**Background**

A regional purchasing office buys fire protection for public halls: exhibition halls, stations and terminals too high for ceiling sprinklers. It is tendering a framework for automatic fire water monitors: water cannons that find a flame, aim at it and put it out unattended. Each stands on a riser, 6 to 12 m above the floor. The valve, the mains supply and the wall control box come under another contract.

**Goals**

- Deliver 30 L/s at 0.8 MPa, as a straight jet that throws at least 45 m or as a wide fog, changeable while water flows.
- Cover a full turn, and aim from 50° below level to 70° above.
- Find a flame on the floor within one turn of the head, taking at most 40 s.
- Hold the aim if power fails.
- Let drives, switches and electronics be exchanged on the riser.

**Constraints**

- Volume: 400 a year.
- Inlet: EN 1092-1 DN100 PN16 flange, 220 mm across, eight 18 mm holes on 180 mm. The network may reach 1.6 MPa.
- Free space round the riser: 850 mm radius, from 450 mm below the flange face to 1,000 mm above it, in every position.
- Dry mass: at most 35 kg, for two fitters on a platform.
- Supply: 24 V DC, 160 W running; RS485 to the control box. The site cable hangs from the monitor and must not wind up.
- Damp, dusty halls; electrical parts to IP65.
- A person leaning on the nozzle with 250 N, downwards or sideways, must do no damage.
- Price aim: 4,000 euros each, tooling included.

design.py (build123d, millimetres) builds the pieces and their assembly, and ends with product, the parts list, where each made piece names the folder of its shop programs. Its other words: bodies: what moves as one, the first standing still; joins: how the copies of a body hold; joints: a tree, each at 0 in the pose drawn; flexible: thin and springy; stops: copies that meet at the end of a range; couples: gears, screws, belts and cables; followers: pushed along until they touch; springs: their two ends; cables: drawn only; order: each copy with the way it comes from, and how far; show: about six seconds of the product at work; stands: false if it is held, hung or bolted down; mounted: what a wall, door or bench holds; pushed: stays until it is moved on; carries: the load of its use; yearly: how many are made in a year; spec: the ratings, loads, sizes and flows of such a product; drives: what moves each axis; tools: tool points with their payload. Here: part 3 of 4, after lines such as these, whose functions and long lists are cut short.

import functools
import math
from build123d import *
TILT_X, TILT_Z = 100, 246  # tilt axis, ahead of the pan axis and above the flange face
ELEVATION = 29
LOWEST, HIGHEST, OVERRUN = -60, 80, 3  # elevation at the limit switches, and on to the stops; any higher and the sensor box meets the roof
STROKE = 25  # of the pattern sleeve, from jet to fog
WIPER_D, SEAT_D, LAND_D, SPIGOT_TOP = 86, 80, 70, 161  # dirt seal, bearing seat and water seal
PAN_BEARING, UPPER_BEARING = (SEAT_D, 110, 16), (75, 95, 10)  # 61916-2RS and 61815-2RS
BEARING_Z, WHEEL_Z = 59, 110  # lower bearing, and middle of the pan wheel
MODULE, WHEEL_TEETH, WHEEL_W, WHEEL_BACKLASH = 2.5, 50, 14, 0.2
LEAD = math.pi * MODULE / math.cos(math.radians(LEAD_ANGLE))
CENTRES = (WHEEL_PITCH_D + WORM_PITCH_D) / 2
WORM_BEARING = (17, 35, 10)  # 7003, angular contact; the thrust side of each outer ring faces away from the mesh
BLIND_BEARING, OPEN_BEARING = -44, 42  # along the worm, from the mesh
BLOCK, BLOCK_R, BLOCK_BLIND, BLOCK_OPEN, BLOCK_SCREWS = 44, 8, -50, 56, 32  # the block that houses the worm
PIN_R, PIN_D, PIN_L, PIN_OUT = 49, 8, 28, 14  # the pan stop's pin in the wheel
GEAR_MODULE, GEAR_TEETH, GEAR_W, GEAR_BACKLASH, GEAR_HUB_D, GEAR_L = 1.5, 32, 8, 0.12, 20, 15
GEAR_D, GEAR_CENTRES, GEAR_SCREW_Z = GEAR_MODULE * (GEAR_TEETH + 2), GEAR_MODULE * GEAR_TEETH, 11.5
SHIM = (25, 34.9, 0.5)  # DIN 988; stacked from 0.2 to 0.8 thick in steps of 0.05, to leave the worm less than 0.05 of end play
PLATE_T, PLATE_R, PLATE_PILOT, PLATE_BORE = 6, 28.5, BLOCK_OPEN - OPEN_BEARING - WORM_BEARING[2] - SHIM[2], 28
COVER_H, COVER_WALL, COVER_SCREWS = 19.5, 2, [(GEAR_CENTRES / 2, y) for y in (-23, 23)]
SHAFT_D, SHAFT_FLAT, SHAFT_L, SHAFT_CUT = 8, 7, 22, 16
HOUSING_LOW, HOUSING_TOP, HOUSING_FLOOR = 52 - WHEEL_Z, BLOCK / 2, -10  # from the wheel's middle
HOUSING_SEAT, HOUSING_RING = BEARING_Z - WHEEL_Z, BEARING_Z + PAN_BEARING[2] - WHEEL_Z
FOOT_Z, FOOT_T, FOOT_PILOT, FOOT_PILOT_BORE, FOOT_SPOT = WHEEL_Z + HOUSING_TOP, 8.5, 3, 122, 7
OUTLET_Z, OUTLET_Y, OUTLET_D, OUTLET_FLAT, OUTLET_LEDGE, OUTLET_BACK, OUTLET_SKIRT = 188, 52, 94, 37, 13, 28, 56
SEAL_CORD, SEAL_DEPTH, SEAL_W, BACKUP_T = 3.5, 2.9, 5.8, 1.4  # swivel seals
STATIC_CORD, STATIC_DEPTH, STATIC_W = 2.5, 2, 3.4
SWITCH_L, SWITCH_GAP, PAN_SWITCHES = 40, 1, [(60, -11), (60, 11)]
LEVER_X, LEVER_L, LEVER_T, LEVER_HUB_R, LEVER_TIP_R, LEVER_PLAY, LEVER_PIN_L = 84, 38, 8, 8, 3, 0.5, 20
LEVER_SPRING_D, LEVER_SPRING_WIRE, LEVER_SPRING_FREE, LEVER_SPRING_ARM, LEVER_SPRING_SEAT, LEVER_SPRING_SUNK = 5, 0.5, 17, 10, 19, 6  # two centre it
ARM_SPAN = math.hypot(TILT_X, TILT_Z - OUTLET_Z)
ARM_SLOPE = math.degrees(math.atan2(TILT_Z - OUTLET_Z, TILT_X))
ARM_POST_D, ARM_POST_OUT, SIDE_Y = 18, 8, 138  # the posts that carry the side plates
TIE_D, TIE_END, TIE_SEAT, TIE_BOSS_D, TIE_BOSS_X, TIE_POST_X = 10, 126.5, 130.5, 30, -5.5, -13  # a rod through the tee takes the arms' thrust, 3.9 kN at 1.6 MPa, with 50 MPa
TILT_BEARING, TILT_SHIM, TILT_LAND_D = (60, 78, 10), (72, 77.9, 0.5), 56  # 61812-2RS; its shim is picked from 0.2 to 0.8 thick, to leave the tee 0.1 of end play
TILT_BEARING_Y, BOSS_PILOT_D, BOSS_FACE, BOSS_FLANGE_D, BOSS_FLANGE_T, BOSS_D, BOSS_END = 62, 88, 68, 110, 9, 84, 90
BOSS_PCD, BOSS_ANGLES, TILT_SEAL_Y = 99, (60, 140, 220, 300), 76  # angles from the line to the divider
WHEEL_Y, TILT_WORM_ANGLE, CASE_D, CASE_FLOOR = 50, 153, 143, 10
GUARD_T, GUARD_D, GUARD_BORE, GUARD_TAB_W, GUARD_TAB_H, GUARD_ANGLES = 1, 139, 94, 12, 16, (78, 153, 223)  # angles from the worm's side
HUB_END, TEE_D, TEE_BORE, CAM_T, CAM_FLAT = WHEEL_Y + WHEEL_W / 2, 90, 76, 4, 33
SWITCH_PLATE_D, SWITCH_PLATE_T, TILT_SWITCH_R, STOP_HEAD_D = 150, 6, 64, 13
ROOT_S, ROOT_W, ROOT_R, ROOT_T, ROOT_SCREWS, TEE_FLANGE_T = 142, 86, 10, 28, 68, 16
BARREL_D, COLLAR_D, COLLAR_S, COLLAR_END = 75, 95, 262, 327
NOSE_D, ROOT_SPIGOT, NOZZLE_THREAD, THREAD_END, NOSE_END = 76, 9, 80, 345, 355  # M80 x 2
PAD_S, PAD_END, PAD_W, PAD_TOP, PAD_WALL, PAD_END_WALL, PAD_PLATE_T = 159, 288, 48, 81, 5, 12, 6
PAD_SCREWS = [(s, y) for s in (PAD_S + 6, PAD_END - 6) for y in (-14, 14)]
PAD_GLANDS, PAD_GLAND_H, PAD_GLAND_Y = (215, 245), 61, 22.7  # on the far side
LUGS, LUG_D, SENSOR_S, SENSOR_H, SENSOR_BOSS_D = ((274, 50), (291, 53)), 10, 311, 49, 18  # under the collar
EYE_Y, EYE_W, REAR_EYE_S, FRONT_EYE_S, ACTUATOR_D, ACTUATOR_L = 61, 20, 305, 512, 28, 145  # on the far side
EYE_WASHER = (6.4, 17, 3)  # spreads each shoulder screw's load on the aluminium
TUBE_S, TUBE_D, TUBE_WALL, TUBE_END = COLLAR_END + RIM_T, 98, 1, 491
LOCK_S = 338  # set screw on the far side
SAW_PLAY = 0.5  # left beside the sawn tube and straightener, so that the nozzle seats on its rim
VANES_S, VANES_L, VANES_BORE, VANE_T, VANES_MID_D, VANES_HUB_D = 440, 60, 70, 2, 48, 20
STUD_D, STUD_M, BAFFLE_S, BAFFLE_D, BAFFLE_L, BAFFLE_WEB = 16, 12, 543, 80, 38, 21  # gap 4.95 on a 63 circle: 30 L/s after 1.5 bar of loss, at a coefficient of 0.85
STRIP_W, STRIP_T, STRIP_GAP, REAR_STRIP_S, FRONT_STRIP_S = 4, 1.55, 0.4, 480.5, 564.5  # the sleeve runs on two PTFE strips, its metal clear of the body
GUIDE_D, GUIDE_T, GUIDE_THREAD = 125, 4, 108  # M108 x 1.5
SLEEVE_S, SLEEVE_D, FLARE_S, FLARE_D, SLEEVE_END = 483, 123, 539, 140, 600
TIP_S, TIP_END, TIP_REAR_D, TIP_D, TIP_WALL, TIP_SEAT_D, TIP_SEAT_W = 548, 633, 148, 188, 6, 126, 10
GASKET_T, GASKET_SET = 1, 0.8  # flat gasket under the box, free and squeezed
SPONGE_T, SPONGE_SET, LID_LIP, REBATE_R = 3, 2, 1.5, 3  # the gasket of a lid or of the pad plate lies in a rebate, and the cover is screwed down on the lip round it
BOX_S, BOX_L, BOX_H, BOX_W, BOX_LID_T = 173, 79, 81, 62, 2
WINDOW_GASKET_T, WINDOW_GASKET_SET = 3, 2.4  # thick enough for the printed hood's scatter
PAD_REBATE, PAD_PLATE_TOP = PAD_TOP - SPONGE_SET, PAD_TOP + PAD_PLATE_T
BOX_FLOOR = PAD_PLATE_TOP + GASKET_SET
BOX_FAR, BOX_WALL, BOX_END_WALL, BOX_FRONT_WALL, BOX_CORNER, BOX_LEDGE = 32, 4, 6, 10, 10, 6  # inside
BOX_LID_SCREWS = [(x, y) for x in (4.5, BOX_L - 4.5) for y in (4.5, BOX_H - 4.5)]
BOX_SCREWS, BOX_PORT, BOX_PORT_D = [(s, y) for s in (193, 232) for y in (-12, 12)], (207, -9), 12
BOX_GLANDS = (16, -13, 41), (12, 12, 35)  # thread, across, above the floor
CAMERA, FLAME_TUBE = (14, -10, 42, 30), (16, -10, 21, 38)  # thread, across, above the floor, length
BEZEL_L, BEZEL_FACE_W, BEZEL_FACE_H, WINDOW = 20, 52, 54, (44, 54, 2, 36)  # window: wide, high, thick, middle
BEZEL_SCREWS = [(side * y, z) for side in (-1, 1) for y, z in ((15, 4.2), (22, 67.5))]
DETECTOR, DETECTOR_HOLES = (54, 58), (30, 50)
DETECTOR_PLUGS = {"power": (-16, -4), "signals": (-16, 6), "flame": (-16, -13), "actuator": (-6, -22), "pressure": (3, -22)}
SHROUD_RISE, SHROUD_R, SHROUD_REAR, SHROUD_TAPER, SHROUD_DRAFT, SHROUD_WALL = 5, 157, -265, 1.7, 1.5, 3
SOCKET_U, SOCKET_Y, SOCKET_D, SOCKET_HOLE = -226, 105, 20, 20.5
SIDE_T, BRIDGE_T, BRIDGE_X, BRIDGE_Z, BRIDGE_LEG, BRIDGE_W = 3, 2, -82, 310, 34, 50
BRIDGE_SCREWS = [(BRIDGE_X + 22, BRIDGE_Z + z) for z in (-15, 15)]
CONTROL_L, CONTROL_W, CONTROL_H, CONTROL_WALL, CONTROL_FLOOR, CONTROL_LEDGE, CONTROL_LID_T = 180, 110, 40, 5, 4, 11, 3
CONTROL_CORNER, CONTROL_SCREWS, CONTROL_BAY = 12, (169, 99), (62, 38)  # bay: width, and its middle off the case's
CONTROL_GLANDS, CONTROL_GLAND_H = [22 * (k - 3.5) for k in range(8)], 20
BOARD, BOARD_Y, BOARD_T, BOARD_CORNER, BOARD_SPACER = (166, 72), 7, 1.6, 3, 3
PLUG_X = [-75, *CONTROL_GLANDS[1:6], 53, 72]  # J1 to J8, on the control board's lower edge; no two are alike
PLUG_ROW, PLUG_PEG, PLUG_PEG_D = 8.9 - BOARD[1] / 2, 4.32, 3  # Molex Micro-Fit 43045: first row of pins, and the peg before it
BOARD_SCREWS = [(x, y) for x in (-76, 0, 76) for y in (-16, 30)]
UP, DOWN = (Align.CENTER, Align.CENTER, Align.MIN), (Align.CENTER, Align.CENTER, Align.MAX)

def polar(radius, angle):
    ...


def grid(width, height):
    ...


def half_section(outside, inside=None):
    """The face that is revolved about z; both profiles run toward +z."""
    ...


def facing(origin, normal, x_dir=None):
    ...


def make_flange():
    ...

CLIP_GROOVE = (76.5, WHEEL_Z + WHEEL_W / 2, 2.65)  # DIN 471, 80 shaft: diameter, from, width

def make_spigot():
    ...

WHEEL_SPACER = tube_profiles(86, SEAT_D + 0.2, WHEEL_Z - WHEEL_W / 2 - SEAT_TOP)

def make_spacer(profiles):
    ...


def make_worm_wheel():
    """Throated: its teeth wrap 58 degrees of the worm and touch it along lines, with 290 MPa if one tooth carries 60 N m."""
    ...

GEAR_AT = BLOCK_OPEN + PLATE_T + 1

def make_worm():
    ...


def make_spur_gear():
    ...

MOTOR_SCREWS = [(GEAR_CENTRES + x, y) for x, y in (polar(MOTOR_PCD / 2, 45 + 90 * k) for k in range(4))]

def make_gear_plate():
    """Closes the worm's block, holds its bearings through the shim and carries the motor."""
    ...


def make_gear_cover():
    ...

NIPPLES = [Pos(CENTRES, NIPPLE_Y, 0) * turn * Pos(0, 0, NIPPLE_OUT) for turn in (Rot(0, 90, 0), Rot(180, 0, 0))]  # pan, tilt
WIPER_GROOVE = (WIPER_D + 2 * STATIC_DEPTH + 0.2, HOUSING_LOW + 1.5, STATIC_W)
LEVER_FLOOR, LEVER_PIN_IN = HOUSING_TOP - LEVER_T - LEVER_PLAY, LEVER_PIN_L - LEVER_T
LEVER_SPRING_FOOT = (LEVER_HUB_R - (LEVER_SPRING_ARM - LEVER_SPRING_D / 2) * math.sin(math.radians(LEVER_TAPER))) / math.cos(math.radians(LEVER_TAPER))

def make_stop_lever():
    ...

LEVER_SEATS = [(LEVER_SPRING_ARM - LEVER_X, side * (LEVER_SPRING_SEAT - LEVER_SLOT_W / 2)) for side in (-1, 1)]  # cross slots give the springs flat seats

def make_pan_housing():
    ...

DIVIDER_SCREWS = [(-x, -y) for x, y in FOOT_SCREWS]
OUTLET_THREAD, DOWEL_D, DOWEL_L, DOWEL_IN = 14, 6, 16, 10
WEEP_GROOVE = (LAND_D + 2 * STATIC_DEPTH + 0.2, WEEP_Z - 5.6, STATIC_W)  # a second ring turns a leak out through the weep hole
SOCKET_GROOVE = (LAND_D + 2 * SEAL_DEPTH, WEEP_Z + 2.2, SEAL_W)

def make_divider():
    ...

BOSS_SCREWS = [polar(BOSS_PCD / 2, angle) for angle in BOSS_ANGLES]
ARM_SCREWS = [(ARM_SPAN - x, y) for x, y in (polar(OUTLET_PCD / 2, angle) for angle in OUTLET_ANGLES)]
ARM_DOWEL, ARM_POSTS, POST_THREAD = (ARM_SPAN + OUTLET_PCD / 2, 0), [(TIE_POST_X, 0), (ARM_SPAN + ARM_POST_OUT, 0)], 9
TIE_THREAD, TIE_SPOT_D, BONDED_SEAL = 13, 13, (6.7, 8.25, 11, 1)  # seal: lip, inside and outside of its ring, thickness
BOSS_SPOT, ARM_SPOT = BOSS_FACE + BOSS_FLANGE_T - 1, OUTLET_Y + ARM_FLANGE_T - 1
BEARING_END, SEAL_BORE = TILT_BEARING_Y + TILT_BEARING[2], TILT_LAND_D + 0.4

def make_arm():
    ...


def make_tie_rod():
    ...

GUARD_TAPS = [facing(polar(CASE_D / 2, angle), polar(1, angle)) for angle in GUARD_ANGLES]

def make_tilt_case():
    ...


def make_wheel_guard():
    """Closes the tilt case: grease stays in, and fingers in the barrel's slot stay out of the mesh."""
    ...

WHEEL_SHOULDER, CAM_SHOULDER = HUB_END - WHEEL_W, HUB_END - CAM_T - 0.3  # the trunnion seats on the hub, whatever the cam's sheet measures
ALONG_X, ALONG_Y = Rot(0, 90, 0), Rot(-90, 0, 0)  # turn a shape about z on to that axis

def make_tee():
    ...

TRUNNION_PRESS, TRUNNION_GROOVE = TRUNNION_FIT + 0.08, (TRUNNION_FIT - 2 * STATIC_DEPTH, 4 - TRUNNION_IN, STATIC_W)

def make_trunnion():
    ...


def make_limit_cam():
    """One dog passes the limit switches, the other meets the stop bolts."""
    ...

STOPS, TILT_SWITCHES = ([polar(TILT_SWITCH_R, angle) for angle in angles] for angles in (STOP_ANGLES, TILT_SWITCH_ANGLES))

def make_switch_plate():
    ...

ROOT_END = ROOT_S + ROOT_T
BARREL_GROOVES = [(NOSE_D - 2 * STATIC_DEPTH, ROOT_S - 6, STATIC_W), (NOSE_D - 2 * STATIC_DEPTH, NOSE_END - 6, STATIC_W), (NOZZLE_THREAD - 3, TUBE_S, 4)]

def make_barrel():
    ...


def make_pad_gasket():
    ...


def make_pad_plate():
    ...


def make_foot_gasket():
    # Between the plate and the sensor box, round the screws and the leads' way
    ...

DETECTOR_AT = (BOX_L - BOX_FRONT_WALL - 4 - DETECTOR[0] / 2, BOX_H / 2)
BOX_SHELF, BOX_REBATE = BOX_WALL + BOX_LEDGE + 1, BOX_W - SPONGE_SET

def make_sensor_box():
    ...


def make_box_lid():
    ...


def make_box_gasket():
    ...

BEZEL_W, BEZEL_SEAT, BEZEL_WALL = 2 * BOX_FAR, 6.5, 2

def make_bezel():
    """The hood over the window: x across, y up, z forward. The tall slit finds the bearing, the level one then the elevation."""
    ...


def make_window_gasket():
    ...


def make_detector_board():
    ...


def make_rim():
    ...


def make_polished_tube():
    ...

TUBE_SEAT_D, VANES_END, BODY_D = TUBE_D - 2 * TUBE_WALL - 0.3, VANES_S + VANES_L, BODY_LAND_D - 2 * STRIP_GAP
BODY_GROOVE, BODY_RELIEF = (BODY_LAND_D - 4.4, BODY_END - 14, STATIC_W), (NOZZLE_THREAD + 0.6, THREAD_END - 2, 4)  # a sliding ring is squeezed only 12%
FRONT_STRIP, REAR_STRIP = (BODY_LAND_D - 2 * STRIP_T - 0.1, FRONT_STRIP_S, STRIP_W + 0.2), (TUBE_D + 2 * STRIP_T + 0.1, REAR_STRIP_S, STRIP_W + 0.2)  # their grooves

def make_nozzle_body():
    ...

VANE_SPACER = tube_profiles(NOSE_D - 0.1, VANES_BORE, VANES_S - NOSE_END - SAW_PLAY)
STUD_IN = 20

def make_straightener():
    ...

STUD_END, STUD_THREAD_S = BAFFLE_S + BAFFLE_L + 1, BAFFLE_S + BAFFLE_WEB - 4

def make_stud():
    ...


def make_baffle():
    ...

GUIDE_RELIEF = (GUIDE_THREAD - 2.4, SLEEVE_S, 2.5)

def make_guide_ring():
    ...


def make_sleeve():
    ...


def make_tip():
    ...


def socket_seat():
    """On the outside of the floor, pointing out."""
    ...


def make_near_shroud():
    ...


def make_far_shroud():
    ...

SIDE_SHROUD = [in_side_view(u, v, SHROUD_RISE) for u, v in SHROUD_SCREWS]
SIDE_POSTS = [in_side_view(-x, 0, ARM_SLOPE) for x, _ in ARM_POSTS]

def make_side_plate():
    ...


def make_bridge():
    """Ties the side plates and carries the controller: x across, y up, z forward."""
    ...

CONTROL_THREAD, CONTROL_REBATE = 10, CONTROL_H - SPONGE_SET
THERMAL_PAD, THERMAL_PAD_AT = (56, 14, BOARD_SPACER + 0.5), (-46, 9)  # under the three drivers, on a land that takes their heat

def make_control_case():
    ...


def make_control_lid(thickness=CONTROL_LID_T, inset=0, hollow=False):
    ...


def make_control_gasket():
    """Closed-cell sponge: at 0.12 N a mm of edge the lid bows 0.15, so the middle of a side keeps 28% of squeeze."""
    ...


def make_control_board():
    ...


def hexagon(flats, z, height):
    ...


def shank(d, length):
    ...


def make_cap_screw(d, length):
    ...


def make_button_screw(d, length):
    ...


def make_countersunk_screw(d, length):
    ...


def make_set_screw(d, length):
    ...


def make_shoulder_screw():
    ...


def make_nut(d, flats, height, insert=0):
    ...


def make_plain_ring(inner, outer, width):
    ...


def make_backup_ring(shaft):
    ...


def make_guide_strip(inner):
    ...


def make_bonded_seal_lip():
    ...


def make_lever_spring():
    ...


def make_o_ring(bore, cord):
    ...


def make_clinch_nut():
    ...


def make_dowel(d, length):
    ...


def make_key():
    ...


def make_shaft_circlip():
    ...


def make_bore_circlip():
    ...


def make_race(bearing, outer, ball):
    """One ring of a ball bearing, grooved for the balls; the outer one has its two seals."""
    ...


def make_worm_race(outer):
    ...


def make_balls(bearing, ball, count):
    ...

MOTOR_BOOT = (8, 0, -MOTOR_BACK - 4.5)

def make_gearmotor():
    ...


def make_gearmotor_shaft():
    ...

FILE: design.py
def make_grease_nipple():
    with BuildPart() as nipple:
        revolve(half_section([*shank(6, 5.5), (6, 3), (4.9, 4.4), (4.9, 5.8), (6.5, 6.8), (6.5, 7.9), (3.2, 10.5)]), Axis.Z)
        add(hexagon(7, 0, 3))
    return nipple.part


def make_switch():
    """Inductive, sensing at z = 0."""
    with BuildPart() as switch:
        revolve(half_section([(6.6, 0), (8, 0.7), (8, SWITCH_L - 6), (6.6, SWITCH_L - 6), (6.6, SWITCH_L - 1), (5, SWITCH_L)]), Axis.Z)
    return switch.part


GLAND_H, TWIN_PITCH = {12: 22, 16: 28}, {12: 3.6, 16: 5.6}


def make_gland(d, twin=None, lead=7):
    """twin: the size of two leads, if its insert has a hole for each; lead: the size of a single one."""
    flats, height = d + 3, GLAND_H[d]
    with BuildPart() as gland:
        revolve(half_section([*shank(d, 8), (d, 8), (flats - 0.5, 8), (flats - 0.5, height - 6), (flats - 2, height - 2.5), (flats - 5.5, height)]), Axis.Z)
        add(hexagon(flats, 0, 4))
        add(hexagon(flats, 8, height - 15))
        with GridLocations(TWIN_PITCH[d], 0, 2 if twin else 1, 1):
            Hole((twin or lead) / 2 + 0.1)
    return gland.part


ELBOW_R, ELBOW_H, ELBOW_REACH = 9.5, 12, 16


def make_elbow_gland():
    with BuildPart() as gland:
        revolve(half_section(shank(12, 8)), Axis.Z)
        add(hexagon(15, 0, 3))
        with Locations(facing((ELBOW_REACH, 0, ELBOW_H), (-1, 0, 0))):
            add(hexagon(11, 0, 5))
        for d, start, mode in ((9, 0, Mode.ADD), (4, -8, Mode.SUBTRACT)):
            with BuildLine(Plane.XZ):
                FilletPolyline((0, start), (0, ELBOW_H), (ELBOW_REACH, ELBOW_H), radius=ELBOW_R)
            with BuildSketch(Plane.XY.offset(start)):
                Circle(d / 2)
            sweep(mode=mode)
    return gland.part


def make_grommet():
    grip = PAD_PLATE_T + GASKET_SET + BOX_END_WALL
    with BuildPart() as grommet:
        revolve(half_section([(BOX_PORT_D + 3, -1.5), (BOX_PORT_D + 3, 0), (BOX_PORT_D, 0), (BOX_PORT_D, grip), (BOX_PORT_D + 1.4, grip), (BOX_PORT_D - 1, grip + 2)],
                             [(BOX_PORT_D - 3, -1.5), (BOX_PORT_D - 3, grip + 2)]), Axis.Z)
    return grommet.part


def make_barrel_sensor(d, length):
    """A camera or a flame tube in its threaded barrel, looking along +z; it is screwed in as far as its collar."""
    with BuildPart() as sensor:
        revolve(half_section([*shank(d, length), (d + 1.6, 0), (d + 1.6, 1.5), (d - 3, 1.5), (d - 5, 0.5)]), Axis.Z)
    return sensor.part


SENSOR_L = 19


def make_pressure_sensor():
    with BuildPart() as sensor:
        revolve(half_section([*shank(8, 8), (11, 0), (11, 12), (9, 16), (5, SENSOR_L)]), Axis.Z)
        add(hexagon(17, 0, 4))
    return sensor.part


def make_slab(length, width, thickness):
    with BuildPart() as slab:
        Box(length, width, thickness, align=UP)
    return slab.part


ROD_D, EYE_D = 10, 16


def actuator_eye():
    with BuildPart() as eye:
        with Locations(ALONG_Y):
            Cylinder(EYE_D / 2, EYE_W - 0.2)
            Hole(4.02)
    return eye.part


def make_actuator():
    """Motor, gearhead, screw and end switches in one tube, from the rear eye along +z."""
    with BuildPart() as actuator:
        revolve(half_section([(12, 5), (12, 14), (ACTUATOR_D, 14, 1.5), (ACTUATOR_D, ACTUATOR_L - 45), (20, ACTUATOR_L - 41), (20, ACTUATOR_L)]), Axis.Z)
        add(actuator_eye())
        with Locations((0, 0, ACTUATOR_L)):
            Cylinder(ROD_D / 2 + 0.05, 2 * STROKE + 5, align=DOWN, mode=Mode.SUBTRACT)
    return actuator.part


def make_actuator_rod():
    with BuildPart() as rod:
        with Locations((0, 0, -5)):
            Cylinder(ROD_D / 2, FRONT_EYE_S - REAR_EYE_S - ACTUATOR_L + STROKE, align=DOWN)
        add(actuator_eye())
    return rod.part


SOCKET_BACK = 13.5


def make_socket():
    """The panel's back lies on z = 0; the plug comes from +z."""
    with BuildPart() as socket:
        revolve(half_section([(14, -SOCKET_BACK), (14, -8.5), (SOCKET_D, -8.5), (SOCKET_D, -2.5), (24, -2.5), (24, 0), (SOCKET_D, 0), (SOCKET_D, 14, 0.4), (17, 14), (17, 1)]), Axis.Z)
        with PolarLocations(5.5, 6):
            Cylinder(1, 11, align=UP)
        with Locations((0, 8.5, 1)):  # the slot for the plug's key
            Box(2.2, 1.2, 14, align=UP, mode=Mode.SUBTRACT)
    return socket.part


# ---- Where things stand

BARREL = Location((TILT_X, 0, TILT_Z), (0, -ELEVATION, 0))
NOZZLE = BARREL * ALONG_X
DIVIDER = Pos(0, 0, FOOT_Z)
PAN_DRIVE = Location((0, 0, WHEEL_Z), (0, 0, 180))
TILT_DRIVE = Location((TILT_X, WHEEL_Y, TILT_Z), (0, -TILT_WORM_ANGLE, 0)) * ALONG_Y
DRIVES = (PAN_DRIVE, TILT_DRIVE)
BASE_TURN = 180  # the stop pin stands at the rear
WHEEL_TURNS, PLATE_TURNS = (BASE_TURN - 180, TILT_WORM_ANGLE - ELEVATION), (-90, 0)  # in each drive's frame
SHAFTS = [drive * Pos(CENTRES, 0, 0) * ALONG_Y for drive in DRIVES]
WORMS = [shaft * Rot(0, 0, 180 - WHEEL_TEETH * turn) for shaft, turn in zip(SHAFTS, WHEEL_TURNS)]
PLATES = [shaft * Pos(0, 0, BLOCK_OPEN) * Rot(0, 0, turn) for shaft, turn in zip(SHAFTS, PLATE_TURNS)]
MOTORS = [plate * Pos(GEAR_CENTRES, 0, 0) for plate in PLATES]
ROTORS = [motor * Rot(0, 0, 180 / GEAR_TEETH - 180 + WHEEL_TEETH * wheel + plate) for motor, wheel, plate in zip(MOTORS, WHEEL_TURNS, PLATE_TURNS)]
GEARS = [place for worm, rotor in zip(WORMS, ROTORS) for place in (worm * Pos(0, 0, GEAR_AT), rotor * Pos(0, 0, GEAR_AT - BLOCK_OPEN))]
WORM_BEARINGS = [shaft * Pos(0, 0, z) for shaft in SHAFTS for z in (BLIND_BEARING, OPEN_BEARING)]
LEVER = PAN_DRIVE * Pos(-LEVER_X, 0, LEVER_FLOOR)
LEVER_SPRINGS = [PAN_DRIVE * facing((LEVER_SEATS[0][0], side * LEVER_SPRING_FOOT, HOUSING_TOP - LEVER_SPRING_SUNK + LEVER_SPRING_D / 2), (0, side, 0)) for side in (-1, 1)]
SIDES = (-1, 1)  # near, far
ARMS = [Location((TILT_X, 0, TILT_Z), (0, 180 - ARM_SLOPE, 0)) * Rot(-90 * side, 0, 0) for side in SIDES]
NEAR_SIDE = Rot(90, 0, 0)  # a side view's x and y on to x and z
SWITCH_PLATE = Pos(TILT_X, SWITCH_PLATE_T - BOSS_FACE, TILT_Z) * NEAR_SIDE
SWITCH_SEATS = [DIVIDER * Pos(x, y, FOOT_SPOT) for x, y in PAN_SWITCHES] + [SWITCH_PLATE * Pos(x, y, SWITCH_PLATE_T) for x, y in TILT_SWITCHES]
SWITCH_SUNK = [FOOT_SPOT + LEVER_PLAY - SWITCH_GAP] * 2 + [BOSS_FACE - CAM_SHOULDER - CAM_T - SWITCH_GAP] * 2
SWITCHES = [seat * Pos(0, 0, -sunk) for seat, sunk in zip(SWITCH_SEATS, SWITCH_SUNK)]
SHROUDS = [Location((TILT_X, 0, TILT_Z), (0, -SHROUD_RISE, 0)) * Rot(-90 * side, 0, 0) for side in SIDES]
SOCKET = SHROUDS[0] * socket_seat()
BRIDGE = facing((BRIDGE_X, 0, BRIDGE_Z), (1, 0, 0), (0, 1, 0))
CONTROL = facing((BRIDGE_X, 0, BRIDGE_Z), (-1, 0, 0), (0, -1, 0))
CONTROL_BOARD = CONTROL * Pos(0, BOARD_Y, CONTROL_LEDGE + BOARD_SPACER)
BOX = BARREL * Pos(BOX_S, BOX_FAR, BOX_FLOOR) * NEAR_SIDE
BEZEL = BARREL * facing((BOX_S + BOX_L, 0, BOX_FLOOR), (1, 0, 0), (0, 1, 0))
DETECTOR_BOARD = BOX * Pos(*DETECTOR_AT, BOX_SHELF + BOARD_SPACER)
REAR_GLANDS = [BARREL * facing((BOX_S, y, BOX_FLOOR + z), (-1, 0, 0), (0, 0, 1)) for _, y, z in BOX_GLANDS]
SIDE_GLANDS = [BARREL * facing((s, PAD_GLAND_Y, PAD_GLAND_H), (0, 1, 0)) for s in PAD_GLANDS]
CASE_GLANDS = [CONTROL * facing((x, -CONTROL_W / 2, CONTROL_GLAND_H), (0, -1, 0), (1, 0, 0)) for x in CONTROL_GLANDS]
TWIN_GLANDS = [CASE_GLANDS[k] for k in (2, 6)]  # of the limit switches
SMALL_GLAND = CASE_GLANDS[5]  # of the camera's thin lead
ACTUATOR = NOZZLE * Pos(0, EYE_Y + EYE_WASHER[2] + EYE_W / 2, REAR_EYE_S)
EYE_SEATS = [NOZZLE * facing((0, EYE_Y, s), (0, 1, 0)) for s in (REAR_EYE_S, FRONT_EYE_S)]
PRESSURE = BARREL * facing((SENSOR_S, 0, -SENSOR_H), (0, 0, -1))
SEAL_Z = (SEAL_W + BACKUP_T) / 2  # of the O-ring in its groove; the backup ring lies on the dry side


def on_sides(points, y):
    """Places on both sides, near first, at points (x, z), pointing outward."""
    return [facing((x, side * y, z), (0, side, 0)) for side in SIDES for x, z in points]


def stacked(place, points, z):
    return [place * Pos(x, y, z) for x, y in points]


if __name__ == "__main__":
    wheel, worm, gear, arm, trunnion, key = make_worm_wheel(), make_worm(), make_spur_gear(), make_arm(), make_trunnion(), make_key()
    gear_plate, gear_cover, side_plate, motor, motor_shaft = make_gear_plate(), make_gear_cover(), make_side_plate(), make_gearmotor(), make_gearmotor_shaft()
    pan_bearing = make_race(PAN_BEARING, False, 8.7), make_race(PAN_BEARING, True, 8.7), make_balls(PAN_BEARING, 8.7, 20)
    upper_bearing = make_race(UPPER_BEARING, False, 5), make_race(UPPER_BEARING, True, 5), make_balls(UPPER_BEARING, 5, 30)
    tilt_bearing = make_race(TILT_BEARING, False, 4.5), make_race(TILT_BEARING, True, 4.5), make_balls(TILT_BEARING, 4.5, 28)
    worm_bearing = make_worm_race(False), make_worm_race(True)
    gland, switch, spacer, washer = make_gland(12), make_switch(), make_plain_ring(3.2, 6, BOARD_SPACER), make_plain_ring(5.3, 15, 1.2)
    assembly = Compound(children=[
        Location() * make_flange(),  # Flange-1
        Rot(0, 0, BASE_TURN) * make_spigot(),  # Spigot-1
        PAN_DRIVE * make_pan_housing(),  # Pan housing-1
        Pos(0, 0, WHEEL_Z + WIPER_GROOVE[1] + STATIC_W / 2) * make_o_ring(WIPER_D - 1, STATIC_CORD),  # Dirt seal-1
        Pos(0, 0, BEARING_Z) * pan_bearing[0],  # Pan bearing inner ring-1
        Pos(0, 0, BEARING_Z) * pan_bearing[1],  # Pan bearing outer ring-1
        Pos(0, 0, BEARING_Z) * pan_bearing[2],  # Pan bearing balls-1
        DIVIDER * upper_bearing[0],  # Upper bearing inner ring-1
        DIVIDER * upper_bearing[1],  # Upper bearing outer ring-1
        DIVIDER * upper_bearing[2],  # Upper bearing balls-1
        Pos(0, 0, WHEEL_Z + HOUSING_RING) * make_spacer(WHEEL_SPACER),  # Wheel spacer-1
        Pos(0, 0, WHEEL_Z + HOUSING_RING) * make_bore_circlip(),  # Bore circlip-1
        Pos(0, 0, WHEEL_Z) * Rot(0, 0, BASE_TURN) * key,  # Key-1
        BARREL * Pos(0, WHEEL_Y, 0) * ALONG_Y * key,  # Key-2
        Pos(0, 0, WHEEL_Z - WHEEL_W / 2) * Rot(0, 0, BASE_TURN) * wheel,  # Worm wheel-1
        BARREL * Pos(0, WHEEL_SHOULDER, 0) * ALONG_Y * wheel,  # Worm wheel-2
        Pos(0, 0, CLIP_GROOVE[1]) * make_shaft_circlip(),  # Shaft circlip-1
        Pos(*polar(PIN_R, BASE_TURN), WHEEL_Z + WHEEL_W / 2 + PIN_OUT - PIN_L) * make_dowel(PIN_D, PIN_L),  # Stop pin-1
        LEVER * make_stop_lever(),  # Stop lever-1
        LEVER * Pos(0, 0, -LEVER_PIN_IN) * make_dowel(PIN_D, LEVER_PIN_L),  # Lever pin-1
        *[place * make_lever_spring() for place in LEVER_SPRINGS],  # Lever spring
        DIVIDER * make_divider(),  # Divider-1
        DIVIDER * Pos(0, 0, SOCKET_GROOVE[1] + SEAL_Z) * make_o_ring(LAND_D - 0.6, SEAL_CORD),  # Pan seal-1
        DIVIDER * Pos(0, 0, SOCKET_GROOVE[1]) * make_backup_ring(LAND_D),  # Pan backup ring-1
        DIVIDER * Pos(0, 0, WEEP_GROOVE[1] + STATIC_W / 2) * make_o_ring(LAND_D - 0.5, STATIC_CORD),  # Weep seal-1
        *[place * make_cap_screw(6, 20) for place in stacked(DIVIDER, DIVIDER_SCREWS, FOOT_SPOT)],  # Divider screw
        *[place * worm for place in WORMS],  # Worm
        *[place * worm_bearing[0] for place in WORM_BEARINGS],  # Worm bearing inner ring
        *[place * worm_bearing[1] for place in WORM_BEARINGS],  # Worm bearing outer ring
        *[place * Pos(0, 0, OPEN_BEARING + WORM_BEARING[2]) * make_plain_ring(*SHIM) for place in SHAFTS],  # Worm shim
        *[place * gear_plate for place in PLATES],  # Gear plate
        *[place * motor for place in MOTORS],  # Gearmotor
        *[place * motor_shaft for place in ROTORS],  # Gearmotor shaft
        *[place * make_countersunk_screw(4, 12) for plate in PLATES for place in stacked(plate, grid(BLOCK_SCREWS, BLOCK_SCREWS), PLATE_T - 0.1)],  # Gear plate screw
        *[place * make_countersunk_screw(4, 12) for plate in PLATES for place in stacked(plate, MOTOR_SCREWS, PLATE_T - 0.1)],  # Motor screw
        *[place * gear for place in GEARS],  # Spur gear
        *[place * facing((SHAFT_FLAT - SHAFT_D / 2 + 6, 0, GEAR_SCREW_Z), (1, 0, 0)) * make_set_screw(4, 6) for place in GEARS],  # Gear set screw
        *[place * Pos(0, 0, PLATE_T) * gear_cover for place in PLATES],  # Gear cover
        *[place * make_cap_screw(4, 25) for plate in PLATES for place in stacked(plate, COVER_SCREWS, PLATE_T + COVER_H)],  # Gear cover screw
        *[drive * seat * make_grease_nipple() for drive, seat in zip(DRIVES, NIPPLES)],  # Grease nipple
        *[place * arm for place in ARMS],  # Arm
        *[place * Pos(ARM_SPAN, 0, OUTLET_Y - 0.8) * make_o_ring(60, 3) for place in ARMS],  # Arm seal
        *[place * Pos(*ARM_DOWEL, OUTLET_Y - DOWEL_IN) * make_dowel(DOWEL_D, DOWEL_L) for place in ARMS],  # Dowel
        *[place * make_cap_screw(8, 20) for frame in ARMS for place in stacked(frame, ARM_SCREWS, ARM_SPOT)],  # Arm screw
        *[place * Pos(0, 0, TILT_BEARING_Y) * tilt_bearing[0] for place in ARMS],  # Tilt bearing inner ring

        *[place * Pos(0, 0, TILT_BEARING_Y) * tilt_bearing[1] for place in ARMS],  # Tilt bearing outer ring
        *[place * Pos(0, 0, TILT_BEARING_Y) * tilt_bearing[2] for place in ARMS],  # Tilt bearing balls
        *[place * Pos(0, 0, TILT_SEAL_Y + SEAL_Z) * make_o_ring(TILT_LAND_D - 0.6, SEAL_CORD) for place in ARMS],  # Tilt seal
        *[place * Pos(0, 0, TILT_SEAL_Y) * make_backup_ring(TILT_LAND_D) for place in ARMS],  # Tilt backup ring
        *[place * Pos(0, 0, BEARING_END) * make_plain_ring(*TILT_SHIM) for place in ARMS],  # Tilt shim
        ARMS[1] * make_tie_rod(),  # Tie rod-1
        *[place * Pos(0, 0, TIE_SEAT) * make_plain_ring(*BONDED_SEAL[1:]) for place in ARMS],  # Bonded seal ring
        *[place * Pos(0, 0, TIE_SEAT) * make_bonded_seal_lip() for place in ARMS],  # Bonded seal lip
        *[place * Pos(0, 0, TIE_SEAT + BONDED_SEAL[3]) * make_cap_screw(6, 16) for place in ARMS],  # Tie screw
        TILT_DRIVE * make_tilt_case(),  # Tilt case-1
        TILT_DRIVE * Pos(0, 0, -CASE_FLOOR - GUARD_T) * make_wheel_guard(),  # Wheel guard-1
        *[TILT_DRIVE * place * Pos(0, 0, GUARD_T) * make_button_screw(3, 5) for place in GUARD_TAPS],  # Guard screw
        SWITCH_PLATE * make_switch_plate(),  # Switch plate-1
        *[place * make_cap_screw(5, 16) for frame in ARMS for place in stacked(frame, BOSS_SCREWS, BOSS_SPOT)],  # Boss screw
        *[place * Rot(180, 0, 0) * make_cap_screw(8, 12) for place in stacked(SWITCH_PLATE, STOPS, 0)],  # Stop bolt
        *[place * make_nut(8, 13, 4) for place in stacked(SWITCH_PLATE, STOPS, SWITCH_PLATE_T)],  # Stop nut
        *[place * switch for place in SWITCHES],  # Limit switch
        *[place * make_nut(8, 13, 4) for place in SWITCH_SEATS],  # Switch nut
        BARREL * make_tee(),  # Tee-1
        *[place * Pos(0, 0, HUB_END) * trunnion for place in ARMS],  # Trunnion
        *[place * Pos(0, 0, HUB_END + TRUNNION_GROOVE[1] + STATIC_W / 2) * make_o_ring(51.5, STATIC_CORD) for place in ARMS],  # Trunnion seal
        BARREL * Pos(0, -CAM_SHOULDER, 0) * NEAR_SIDE * make_limit_cam(),  # Limit cam-1
        BARREL * make_barrel(),  # Barrel-1
        *[NOZZLE * Pos(0, 0, s + width / 2) * make_o_ring(71.5, STATIC_CORD) for _, s, width in BARREL_GROOVES[:2]],  # Barrel seal
        *[place * make_cap_screw(8, 40) for place in stacked(NOZZLE, grid(ROOT_SCREWS, ROOT_SCREWS), ROOT_END)],  # Barrel screw
        PRESSURE * make_pressure_sensor(),  # Pressure sensor-1
        NOZZLE * Pos(0, 0, COLLAR_END) * make_rim(),  # Rim-1
        NOZZLE * make_nozzle_body(),  # Nozzle body-1
        NOZZLE * Pos(0, 0, TUBE_S) * make_polished_tube(),  # Polished tube-1
        NOZZLE * facing((0, NOZZLE_THREAD / 2 + 10, LOCK_S), (0, 1, 0)) * make_set_screw(6, 10),  # Nozzle set screw-1
        NOZZLE * Pos(0, 0, NOSE_END + SAW_PLAY) * make_spacer(VANE_SPACER),  # Vane spacer-1
        NOZZLE * Pos(0, 0, VANES_S) * make_straightener(),  # Straightener-1
        NOZZLE * make_stud(),  # Stud-1
        NOZZLE * Pos(0, 0, BAFFLE_S) * make_baffle(),  # Baffle-1
        NOZZLE * Pos(0, 0, BAFFLE_S + BAFFLE_WEB) * make_nut(STUD_M, 18, 10.8, 3.6),  # Baffle nut-1
        NOZZLE * Pos(0, 0, BODY_GROOVE[1] + STATIC_W / 2) * make_o_ring(99.5, STATIC_CORD),  # Sleeve seal-1
        NOZZLE * make_guide_ring(),  # Guide ring-1
        NOZZLE * Pos(0, 0, FRONT_STRIP_S + 0.1) * make_guide_strip(FRONT_STRIP[0]),  # Front strip-1
        NOZZLE * Pos(0, 0, REAR_STRIP_S + 0.1) * make_guide_strip(REAR_STRIP[0] - 2 * STRIP_T),  # Rear strip-1
        NOZZLE * make_sleeve(),  # Sleeve-1
        NOZZLE * Pos(0, 0, TIP_S) * make_tip(),  # Tip-1
        ACTUATOR * make_actuator(),  # Actuator-1
        ACTUATOR * Pos(0, 0, FRONT_EYE_S - REAR_EYE_S) * make_actuator_rod(),  # Actuator rod-1
        *[place * make_plain_ring(*EYE_WASHER) for place in EYE_SEATS],  # Eye washer
        *[place * Pos(0, 0, EYE_WASHER[2]) * make_shoulder_screw() for place in EYE_SEATS],  # Shoulder screw
        BARREL * Pos(0, 0, PAD_REBATE - (SPONGE_T - SPONGE_SET) / 2) * make_pad_gasket(),  # Pad gasket-1
        BARREL * Pos(0, 0, PAD_TOP) * make_pad_plate(),  # Pad plate-1
        *[place * make_countersunk_screw(4, 14) for place in stacked(BARREL, PAD_SCREWS, PAD_PLATE_TOP - 0.1)],  # Pad screw
        BARREL * Pos(0, 0, PAD_PLATE_TOP - 0.1) * make_foot_gasket(),  # Foot gasket-1
        BOX * make_sensor_box(),  # Sensor box-1
        *[place * Rot(180, 0, 0) * make_button_screw(4, 12) for place in stacked(BARREL, BOX_SCREWS, PAD_TOP)],  # Box screw
        BARREL * Pos(*BOX_PORT, PAD_TOP) * make_grommet(),  # Grommet-1
        BOX * Pos(0, 0, BOX_REBATE - (SPONGE_T - SPONGE_SET) / 2) * make_box_gasket(),  # Box gasket-1
        BOX * Pos(0, 0, BOX_W) * make_box_lid(),  # Box lid-1
        *[place * make_button_screw(3, 10) for place in stacked(BOX, BOX_LID_SCREWS, BOX_W + BOX_LID_T)],  # Box lid screw
        BEZEL * Pos(*CAMERA[1:3], 0) * make_barrel_sensor(CAMERA[0], CAMERA[3]),  # Camera-1
        BEZEL * Pos(*FLAME_TUBE[1:3], 0) * make_barrel_sensor(FLAME_TUBE[0], FLAME_TUBE[3]),  # Flame tube-1
        BEZEL * Pos(0, WINDOW[3], (WINDOW_GASKET_SET - WINDOW_GASKET_T) / 2) * make_window_gasket(),  # Window gasket-1
        BEZEL * Pos(0, WINDOW[3], WINDOW_GASKET_SET) * make_slab(*WINDOW[:3]),  # Window-1
        BEZEL * make_bezel(),  # Bezel-1
        *[place * make_cap_screw(3, 12) for place in stacked(BEZEL, BEZEL_SCREWS, BEZEL_SEAT)],  # Bezel screw
        DETECTOR_BOARD * make_detector_board(),  # Detector board-1
        CONTROL_BOARD * make_control_board(),  # Control board-1
        *[place * spacer for place in stacked(DETECTOR_BOARD, grid(*DETECTOR_HOLES), -BOARD_SPACER) + stacked(CONTROL_BOARD, BOARD_SCREWS, -BOARD_SPACER)],  # Board spacer
        *[place * make_button_screw(3, 10) for place in stacked(DETECTOR_BOARD, grid(*DETECTOR_HOLES), BOARD_T) + stacked(CONTROL_BOARD, BOARD_SCREWS, BOARD_T)],  # Board screw
        REAR_GLANDS[0] * make_gland(16, twin=5),  # Large gland-1
        REAR_GLANDS[1] * make_elbow_gland(),  # Elbow gland-1
        *[place * gland for place in SIDE_GLANDS + CASE_GLANDS if place not in (*TWIN_GLANDS, SMALL_GLAND)],  # Gland
        SMALL_GLAND * make_gland(12, lead=3),  # Small gland-1
        *[place * make_gland(12, twin=3) for place in TWIN_GLANDS],  # Twin gland
        *[Pos(0, y, 0) * NEAR_SIDE * side_plate for y in (-SIDE_Y, SIDE_Y + SIDE_T)],  # Side plate
        *[place * make_button_screw(5, 10) for place in on_sides(SIDE_POSTS + BRIDGE_SCREWS, SIDE_Y + SIDE_T)],  # Side plate screw
        BRIDGE * make_bridge(),  # Bridge-1
        *[place * Rot(180, 0, 0) * make_clinch_nut() for place in on_sides(BRIDGE_SCREWS, SIDE_Y - BRIDGE_T) + on_sides(SIDE_SHROUD, SIDE_Y)],  # Clinch nut
        CONTROL * make_control_case(),  # Control case-1
        CONTROL * Pos(*THERMAL_PAD_AT, CONTROL_LEDGE - 0.25) * make_slab(*THERMAL_PAD),  # Thermal pad-1
        *[place * make_cap_screw(5, 10) for place in stacked(BRIDGE, grid(*CONTROL_SCREWS), BRIDGE_T)],  # Control case screw
        CONTROL * Pos(0, 0, CONTROL_REBATE - (SPONGE_T - SPONGE_SET) / 2) * make_control_gasket(),  # Control gasket-1
        CONTROL * Pos(0, 0, CONTROL_H) * make_control_lid(),  # Control lid-1
        *[place * make_button_screw(4, 12) for place in stacked(CONTROL, grid(*CONTROL_SCREWS), CONTROL_H + CONTROL_LID_T)],  # Control lid screw
        SHROUDS[0] * make_near_shroud(),  # Near shroud-1
        SHROUDS[1] * make_far_shroud(),  # Far shroud-1
        *[place * washer for place in on_sides(SIDE_SHROUD, SIDE_Y + SIDE_T + SHROUD_WALL)],  # Shroud washer
        *[place * make_button_screw(5, 12) for place in on_sides(SIDE_SHROUD, SIDE_Y + SIDE_T + SHROUD_WALL + 1.2)],  # Shroud screw
        SOCKET * Pos(0, 0, -SHROUD_WALL) * make_socket(),  # Socket-1
        SOCKET * make_nut(SOCKET_D, 23, 2),  # Socket nut-1
    ])


def copies(piece, *numbers):
    return [f"{piece}-{n}" for n in numbers]


def span(piece, first, last):
    return copies(piece, *range(first, last + 1))


def at(place, x=0, y=0, z=0):
    return [round(v, 3) for v in (place * Pos(x, y, z)).position]


def way(place, x=0, y=0, z=1):
    return [round(v, 5) for v in ((place * Pos(x, y, z)).position - place.position).normalized()]


def put(names, direction, travel, **more):
    return {"put": [names] if isinstance(names, str) else names, "from": direction, "travel": travel, **more}


def point(body, place, xyz, direction):
    return [body, at(place, *xyz), way(place, *direction)]


def thread(male, d, pitch, start, end, x=0, y=0):
    return {"male": male, "d": d, "pitch": pitch, "from": [x, y, start], "to": [x, y, end]}


def made(name, material, finish, **more):
    return {name: {"folder": name.lower().replace(" ", "_"), "material": material, "finish": finish, **more}}


def unit(bought, material, finish, grams, *threads):
    return {"bought": bought, "material": material, "finish": finish, "grams": grams, **({"threads": list(threads)} if threads else {})}


def stainless(size):
    return {"bought": size, "material": "stainless steel 304", "finish": "stainless steel"}


def o_ring(size):
    return {"bought": f"ORING {size}", "material": "rubber NBR", "finish": "black rubber"}


RED, WHITE, GREY = "#8e0f1a paint", "#e4dfe2 plastic", "#7d7876 paint"
# As cast, A356 yields at 85 MPa, and 1.6 MPa of water puts under 15 MPa round the walls. Only the tee is heat-treated: a push on the nozzle presses its keyway with 87 MPa. The waterway is tested at 2.4 MPa
CAST, ALUMINIUM, SHEET, STEEL, STAINLESS, RUBBER = "aluminium A356", "aluminium 6061-T6", "aluminium 5052-H32", "mild steel S235", "stainless steel 304", "rubber EPDM"
MOTOR = "sealed DC motor with 42 mm planetary gearhead 50:1, 24 V 2.9 A, 4.5 N m at 92 rpm, with Hall encoder and moulded lead, IP67"
LINEAR = "tubular electric linear actuator 24 V 0.6 A, 300 N, 5 mm/s, stroke 25, self-locking, with end switches, IP67"
PAN_RACE, UPPER_RACE, TILT_RACE = (f"thin section bearing {size}, radial, sealed both sides, {rating} kN static" for size, rating in (("80 x 110 x 16", 20), ("75 x 95 x 10", 11), ("60 x 78 x 10", 11)))
SPONGE, BONDED = "foam", "bonded seal M6, 6.7 x 11 x 1, nitrile, 400 bar"  # the foam is closed-cell EPDM
CONNECTOR = "sealed circular panel socket M20 x 1, 6 pins, 10 A, keyed, IP67"
WORM_RACE = "angular contact bearing 7003, 17 x 35 x 10, contact angle 25 degrees or more, at least 3.5 kN static"
WORLD = Location()
OVER, UNDER, NEAR, FAR, REAR, FRONT = [0, 0, 1], [0, 0, -1], [0, -1, 0], [0, 1, 0], [-1, 0, 0], [1, 0, 0]
AHEAD, BEHIND, ABOVE, BELOW = way(BARREL, 1, 0, 0), way(BARREL, -1, 0, 0), way(BARREL), way(BARREL, 0, 0, -1)


def bearing(name, number, parts=("inner ring", "outer ring", "balls")):
    return [f"{name} {part}-{number}" for part in parts]


def worm_bearing_rings(number):
    return bearing("Worm bearing", number, ("inner ring", "outer ring"))


def drive_steps(k):
    """The worm, with its outer bearing pressed on, is screwed into mesh and slips into the blind one; the motor on its plate, the gears and the cover follow."""
    out, n, gears = way(SHAFTS[k]), k + 1, (2 * k + 1, 2 * k + 2)
    return [{"group": f"worm {n}", "steps": [{"put": [f"Worm-{n}"]}, put(worm_bearing_rings(2 * n), out, 40)]},
            put(f"@worm {n}", out, 105, lead=LEAD, at=at(SHAFTS[k])), put(f"Worm shim-{n}", out, 30),
            {"group": f"motor {n}", "steps": [{"put": [f"Gear plate-{n}"]}, put([f"Gearmotor-{n}", f"Gearmotor shaft-{n}"], way(SHAFTS[k], 0, 0, -1), 30),
                                              put(span("Motor screw", 4 * k + 1, 4 * n), out, 20)]},
            put(f"@motor {n}", out, 150),
            put(span("Gear plate screw", 4 * k + 1, 4 * n), out, 30),
            *[step for g in gears for step in (put(f"Spur gear-{g}", out, 25), put(f"Gear set screw-{g}", way(GEARS[g - 1], 1, 0, 0), 8))],
            put(f"Gear cover-{n}", out, 25),
            put(copies("Gear cover screw", *gears), out, 30),
            put(f"Grease nipple-{n}", way(DRIVES[k] * NIPPLES[k]), 10)]


def arm_steps(k):
    inward, outward, n = way(ARMS[k], 0, 0, -1), way(ARMS[k]), k + 1
    return [{"put": [f"Arm-{n}"]}, put(f"Tilt backup ring-{n}", inward, 25), put(f"Tilt seal-{n}", inward, 25), put(f"Tilt shim-{n}", inward, 20),
            put(("Switch plate-1", "Tilt case-1")[k], inward, 30), put(span("Boss screw", 4 * k + 1, 4 * n), outward, 25)]


def tie_steps(k):
    return [put([f"Bonded seal ring-{k + 1}", f"Bonded seal lip-{k + 1}"], way(ARMS[k]), 10), put(f"Tie screw-{k + 1}", way(ARMS[k]), 25)]


# Electrics. The control box on the wall (mains, latching stop button, valve driver) feeds the socket: +24 V, 0 V, RS485 A and B, video and its return.
# Its stop button opens the 24 V, and the worms and the actuator's screw then hold the aim without brakes.
# The socket turns with the head, so the site's cable hangs in a loop that is long enough for half a turn each way; the pan stop lets it wind no further.
#   24 V rail, 6.6 A at rated load and 8.2 A in the moment that all three motors start: socket > supply lead > J8 > 8 A slow fuse and surge diode >
#     three DRV8871 drivers, limit switches and the converter.
#   5 V rail, 0.4 A: step-down converter on the control board > controller, RS485, encoders, camera and detector board.
#   Pan motor, 2.9 A (limit 3.6), and encoder: U3 and two inputs > J1, six cores.      Tilt motor and encoder: U4 > J2, six cores.
#   Pan limit switches: two inputs > J3.      Tilt limit switches: two inputs > J7. Each blocks its own direction only, and is normally closed, so a broken lead stops the axis.
#   Pattern actuator, 0.6 A (limit 0.9): U5 > J4 > black lead, which also carries the 5 V > detector board > actuator lead.
#   Bearing and elevation diodes, flame tube and pressure sensor: detector board > blue lead > J5 > four analogue inputs.
#     The diodes' amplifiers pass only a flame's flicker, 3 to 30 Hz, and no steady light.
#   Camera: pale lead > J6; its video passes on to the socket.
PLUG_H, SMALL_PLUG_H = BOARD_T + 4, BOARD_T + 6


def cable(d, finish, *points):
    return {"d": d, "finish": finish, "through": list(points)}


def head(*points):
    return [point("head", WORLD, xyz, direction) for xyz, direction in points]


def barrel(*points):
    return [point("barrel", BARREL, xyz, direction) for xyz, direction in points]


def to_controller(k, beside=0):
    """Up through the k-th gland to its plug; beside shifts one of two cables that share them."""
    return [point("head", CASE_GLANDS[k], (beside, 0, z), (0, 0, -1)) for z in (GLAND_H[12] + 1, -8)] + [point("head", CONTROL_BOARD, (PLUG_X[k] + beside, PLUG_ROW - PLUG_PEG, PLUG_H), (0, 1, 0))]


def detector_plug(name, outward):
    return point("barrel", DETECTOR_BOARD, (*DETECTOR_PLUGS[name], SMALL_PLUG_H), (0, 0, outward))


def slack_loop(y, gland):
    """From the barrel, through the roof and behind the tee, with slack for the whole tilt."""
    return [*barrel(((116, y, 99), (-0.6, 0, -0.8))), *head(((118, y, 330), (-0.8, 0, -0.6)), ((60, y, 325), (-0.8, 0, 0.6)), ((8, y, 368), (-0.9, 0, 0.4)), ((-45, y, 358), (-0.55, 0, -0.85)),
                                                           ((-56, y, 232), (-0.1, 0, -1)), ((-78, (y + at(CASE_GLANDS[gland])[1]) / 2, 207), (-1, (at(CASE_GLANDS[gland])[1] - y) / 40, 0))), *to_controller(gland)]


def sensor_lead(finish, plug, beside, y, gland):
    return cable(5, finish, detector_plug(plug, 1), *[point("barrel", REAR_GLANDS[0], (beside, 0, z), (0, 0, 1)) for z in (-8, GLAND_H[16])], *slack_loop(y, gland))


def through_pad(k, beside, plug):
    """In by the k-th side gland, through the pad's junction room and up into the sensor box."""
    s, y = BOX_PORT[0] + beside, BOX_PORT[1]
    return [*[point("barrel", SIDE_GLANDS[k], (0, 0, z), (0, 0, -1)) for z in (GLAND_H[12], -8)], *barrel(*[((s, y, z), (0, 0, 1)) for z in (PAD_TOP, BOX_FLOOR + BOX_END_WALL)]), detector_plug(plug, -1)]


def pan_switch_lead(k):
    side = SIDES[k]
    return cable(3, "grey plastic", point("head", SWITCHES[k], (0, 0, SWITCH_L), OVER),
                 *head(((42, 18 + 2 * side, 220), (-0.55, 0.05, 0.85)), ((0, 18 + 2 * side, 240), REAR), ((-76, 23 + 2 * side, 203), (-1, 0.2, -0.1))), *to_controller(2, -side * TWIN_PITCH[12] / 2))


def tilt_switch_lead(k):
    side = SIDES[k]
    round_the_arm = head(((150, -115, 225), (0.1, 0, 1)), ((125, -118, 290), (-0.8, 0, 0.6))) if k == 0 else []
    return cable(3, "grey plastic", point("head", SWITCHES[2 + k], (0, 0, SWITCH_L), OVER), *round_the_arm,
                 *head(((70, -116 + 2 * side, 302), (-1, 0, -0.2)), ((-35, -85 + 2 * side, 255), (-0.6, 0.3, -0.7)), ((-78, -60 + 2 * side, 206), (-1, 0.3, -0.1))), *to_controller(6, -side * TWIN_PITCH[12] / 2))


BLACK = "black rubber"
CABLES = [
    # The supply lead lies in a loop, so the near shroud comes away as far as it must with its socket wired; the socket's nut then frees it
    cable(6.5, BLACK, point("head", SOCKET, (0, 0, -SHROUD_WALL - SOCKET_BACK), UNDER), *head(((-130, -70, 140), FAR), ((-130, -10, 168), OVER), ((-130, -42, 196), NEAR)), *to_controller(7)),
    cable(5.5, BLACK, point("head", MOTORS[0], MOTOR_BOOT, UNDER), *head(((-87, 113, 186), (-0.45, 0, 0.9))), *to_controller(0)),
    cable(5.5, BLACK, point("head", MOTORS[1], MOTOR_BOOT, UNDER), *head(((-83, 53, 202), (-1, 0.1, 0))), *to_controller(1)),
    pan_switch_lead(0), pan_switch_lead(1), tilt_switch_lead(0), tilt_switch_lead(1),
    sensor_lead(BLACK, "power", -TWIN_PITCH[16] / 2, -7, 3), sensor_lead("#1d2a55 plastic", "signals", TWIN_PITCH[16] / 2, -14, 4),
    cable(3, "#b9b6b0 plastic", point("barrel", BEZEL, (*CAMERA[1:3], -CAMERA[3]), UNDER), *[point("barrel", REAR_GLANDS[1], (0, 0, z), OVER) for z in (-8, ELBOW_H - ELBOW_R)],
          point("barrel", REAR_GLANDS[1], (ELBOW_R, 0, ELBOW_H), FRONT), point("barrel", REAR_GLANDS[1], (ELBOW_REACH + 1, 0, ELBOW_H), FRONT),
          *barrel(((155, 0, 160), (-0.45, -0.9, 0)), ((139, -3, 137), (-0.55, 0.2, -0.8))), *slack_loop(0, 5)),
    cable(3, BLACK, point("barrel", BEZEL, (*FLAME_TUBE[1:3], -FLAME_TUBE[3]), UNDER), detector_plug("flame", -1)),
    cable(3.5, BLACK, point("barrel", ACTUATOR, (-10, 0, 14), UNDER), *barrel(((268, 70, 42), (-0.75, -0.1, 0.65))), *through_pad(1, 2.5, "actuator")),
    cable(3.5, "#4a4644 plastic", point("barrel", PRESSURE, (0, 0, SENSOR_L), OVER),
          *barrel(((278, 0, -97), (-1, 0, -0.15)), ((243, 8, -72), (-0.05, 0.25, 1)), ((248, 36, -38), (0, 0.7, 0.7)), ((225, 66, 38), (-0.4, 0, 0.9))), *through_pad(0, -2.5, "pressure")),
]

TILT_RANGE = [LOWEST - OVERRUN - ELEVATION, HIGHEST + OVERRUN - ELEVATION]

product = {
    "name": "Automatic fire water monitor",
    "yearly": 400,
    "pieces": {
        **made("Flange", STEEL, RED), **made("Spigot", STAINLESS, RED, inside="stainless steel"), **made("Pan housing", CAST, GREY),
        **made("Wheel spacer", ALUMINIUM, "aluminium"), **made("Stop lever", "structural steel S355", "zinc steel"), **made("Lever spring", "spring steel", "steel"),
        **made("Worm wheel", "phosphor bronze", "bronze"), **made("Worm", "alloy steel 42CrMo4", "dark grey steel"), **made("Spur gear", "steel C45", "blackened steel"),
        **made("Gear plate", ALUMINIUM, "aluminium"), **made("Gear cover", "acetal (POM)", "black plastic"),
        **made("Divider", CAST, RED), **made("Arm", CAST, RED), **made("Tilt case", CAST, GREY), **made("Tee", "aluminium A356-T6", RED), **made("Trunnion", STAINLESS, "stainless steel"),
        **made("Tie rod", STAINLESS, "stainless steel"), **made("Wheel guard", SHEET, "aluminium"), **made("Limit cam", STEEL, "zinc steel"), **made("Switch plate", SHEET, "aluminium"),
        **made("Barrel", CAST, RED, threads=[{"male": True, "d": NOZZLE_THREAD, "pitch": 2, "from": [TUBE_S + 4, 0, 0], "to": [THREAD_END, 0, 0]}]),
        **made("Rim", STAINLESS, "polished stainless steel"), **made("Polished tube", STAINLESS, "polished stainless steel"),
        **made("Nozzle body", ALUMINIUM, "dark grey aluminium", threads=[thread(False, NOZZLE_THREAD, 2, TUBE_S, BODY_RELIEF[1])]),
        **made("Vane spacer", ALUMINIUM, "aluminium"), **made("Straightener", "aluminium 6063-T6", "aluminium", threads=[thread(False, STUD_M, 1.75, VANES_L - STUD_IN - 3, VANES_L)]),
        **made("Stud", STAINLESS, "stainless steel", threads=[thread(True, STUD_M, 1.75, VANES_END - STUD_IN, VANES_END - 3), thread(True, STUD_M, 1.75, STUD_THREAD_S + 3, STUD_END)]),
        **made("Baffle", STAINLESS, "stainless steel"),
        **made("Guide ring", ALUMINIUM, "aluminium", threads=[thread(True, GUIDE_THREAD, 1.5, SLEEVE_S + GUIDE_RELIEF[2], TUBE_END)]),
        **made("Sleeve", ALUMINIUM, RED, threads=[thread(False, GUIDE_THREAD, 1.5, SLEEVE_S, TUBE_END)]), **made("Tip", RUBBER, "black rubber"),
        **made("Pad gasket", SPONGE, "black rubber"), **made("Pad plate", SHEET, "#9a918f paint"), **made("Foot gasket", RUBBER, "black rubber"),
        **made("Sensor box", ALUMINIUM, GREY), **made("Box gasket", SPONGE, "black rubber"), **made("Box lid", SHEET, GREY),
        **made("Bezel", "PA12", "#5c5856 plastic"), **made("Window gasket", RUBBER, "black rubber"),
        **made("Detector board", "FR4", "green plastic"), **made("Control board", "FR4", "green plastic"),
        **made("Side plate", SHEET, "aluminium"), **made("Bridge", SHEET, "aluminium"),
        **made("Control case", ALUMINIUM, "aluminium"), **made("Control gasket", SPONGE, "black rubber"), **made("Control lid", SHEET, "aluminium"),
        **made("Near shroud", "ASA", WHITE), **made("Far shroud", "ASA", WHITE),
        "Pan bearing inner ring": unit(PAN_RACE, "bearing steel", "ground steel", 135), "Pan bearing outer ring": unit(PAN_RACE, "bearing steel", "ground steel", 170),
        "Pan bearing balls": unit(PAN_RACE, "steel balls in a brass cage", "brass", 75),
        "Upper bearing inner ring": unit(UPPER_RACE, "bearing steel", "ground steel", 59), "Upper bearing outer ring": unit(UPPER_RACE, "bearing steel", "ground steel", 71),
        "Upper bearing balls": unit(UPPER_RACE, "steel balls in a brass cage", "brass", 18),
        "Tilt bearing inner ring": unit(TILT_RACE, "bearing steel", "ground steel", 43), "Tilt bearing outer ring": unit(TILT_RACE, "bearing steel", "ground steel", 52),
        "Tilt bearing balls": unit(TILT_RACE, "steel balls in a brass cage", "brass", 12),
        "Worm bearing inner ring": unit(WORM_RACE, "bearing steel", "ground steel", 12), "Worm bearing outer ring": unit(WORM_RACE, "bearing steel", "ground steel", 27),
        "Gearmotor": unit(MOTOR, "steel and zinc", "grey zinc steel", 810, *[thread(False, 4, 0.7, 0, -8, x - GEAR_CENTRES, y) for x, y in MOTOR_SCREWS]),
        "Gearmotor shaft": unit(MOTOR, "steel C45", "steel", 12),
        "Actuator": unit(LINEAR, "aluminium", "black paint", 210), "Actuator rod": unit(LINEAR, STAINLESS, "stainless steel", 60),
        "Limit switch": unit("inductive proximity switch M8 x 1, 24 V PNP normally closed, range 2 mm, IP67", "brass, nickel plated", "nickel", 14, thread(True, 8, 1, 0, SWITCH_L - 6)),
        "Pressure sensor": unit("pressure sensor M8 x 1, 0 to 25 bar, 5 V, with bonded seal, IP67", STAINLESS, "black plastic", 18, thread(True, 8, 1, 0, -8)),
        "Camera": unit("bullet camera M14 x 1, 5 V 0.6 W", "aluminium", "black paint", 12, thread(True, CAMERA[0], 1, 0, -CAMERA[3])),
        "Flame tube": unit("ultraviolet flame sensor M16 x 1, tube and driver, 5 V 0.1 W", "aluminium", "black paint", 16, thread(True, FLAME_TUBE[0], 1, 0, -FLAME_TUBE[3])),
        "Window": unit("quartz glass window 44 x 54 x 2", "glass", "clear", 10.5),
        "Socket": unit(CONNECTOR, "zinc alloy, nickel plated", "nickel", 18, thread(True, SOCKET_D, 1, 0, 14)),
        "Socket nut": unit(CONNECTOR, "brass, nickel plated", "nickel", 2.4, thread(False, SOCKET_D, 1, 0, 2)),
        "Gland": unit("nylon dome gland M12 x 1.5, one cable of 3.5 to 7 mm, IP68", "PA6", "#c4c4bc plastic", 4, thread(True, 12, 1.5, 0, -8)),
        "Small gland": unit("nylon dome gland M12 x 1.5, reducing insert for one cable of 2 to 5 mm, IP68", "PA6", "#c4c4bc plastic", 4, thread(True, 12, 1.5, 0, -8)),
        "Twin gland": unit("nylon dome gland M12 x 1.5, insert for two cables of 3 mm, IP68", "PA6", "#c4c4bc plastic", 4, thread(True, 12, 1.5, 0, -8)),
        "Large gland": unit("nylon dome gland M16 x 1.5, insert for two cables of 5 mm, IP68", "PA6", "#c4c4bc plastic", 7, thread(True, 16, 1.5, 0, -8)),
        "Elbow gland": unit("nylon elbow gland M12 x 1.5, cable of 3 mm, IP68", "PA6", "#c4c4bc plastic", 4, thread(True, 12, 1.5, 0, -8)),
        "Grommet": unit("rubber sleeve grommet for a 12 mm hole, 13 mm wall, bore 9, EPDM", RUBBER, "black rubber", 1),
        "Grease nipple": unit("cone-head lubricator M6 to DIN 71412 A", "zinc steel", "zinc steel", 3.1, thread(True, 6, 1, -5.5, 0)),
        "Key": unit("parallel key DIN6885 B 8 x 7 x 14, steel C45", "steel C45", "bright steel", 6.2),
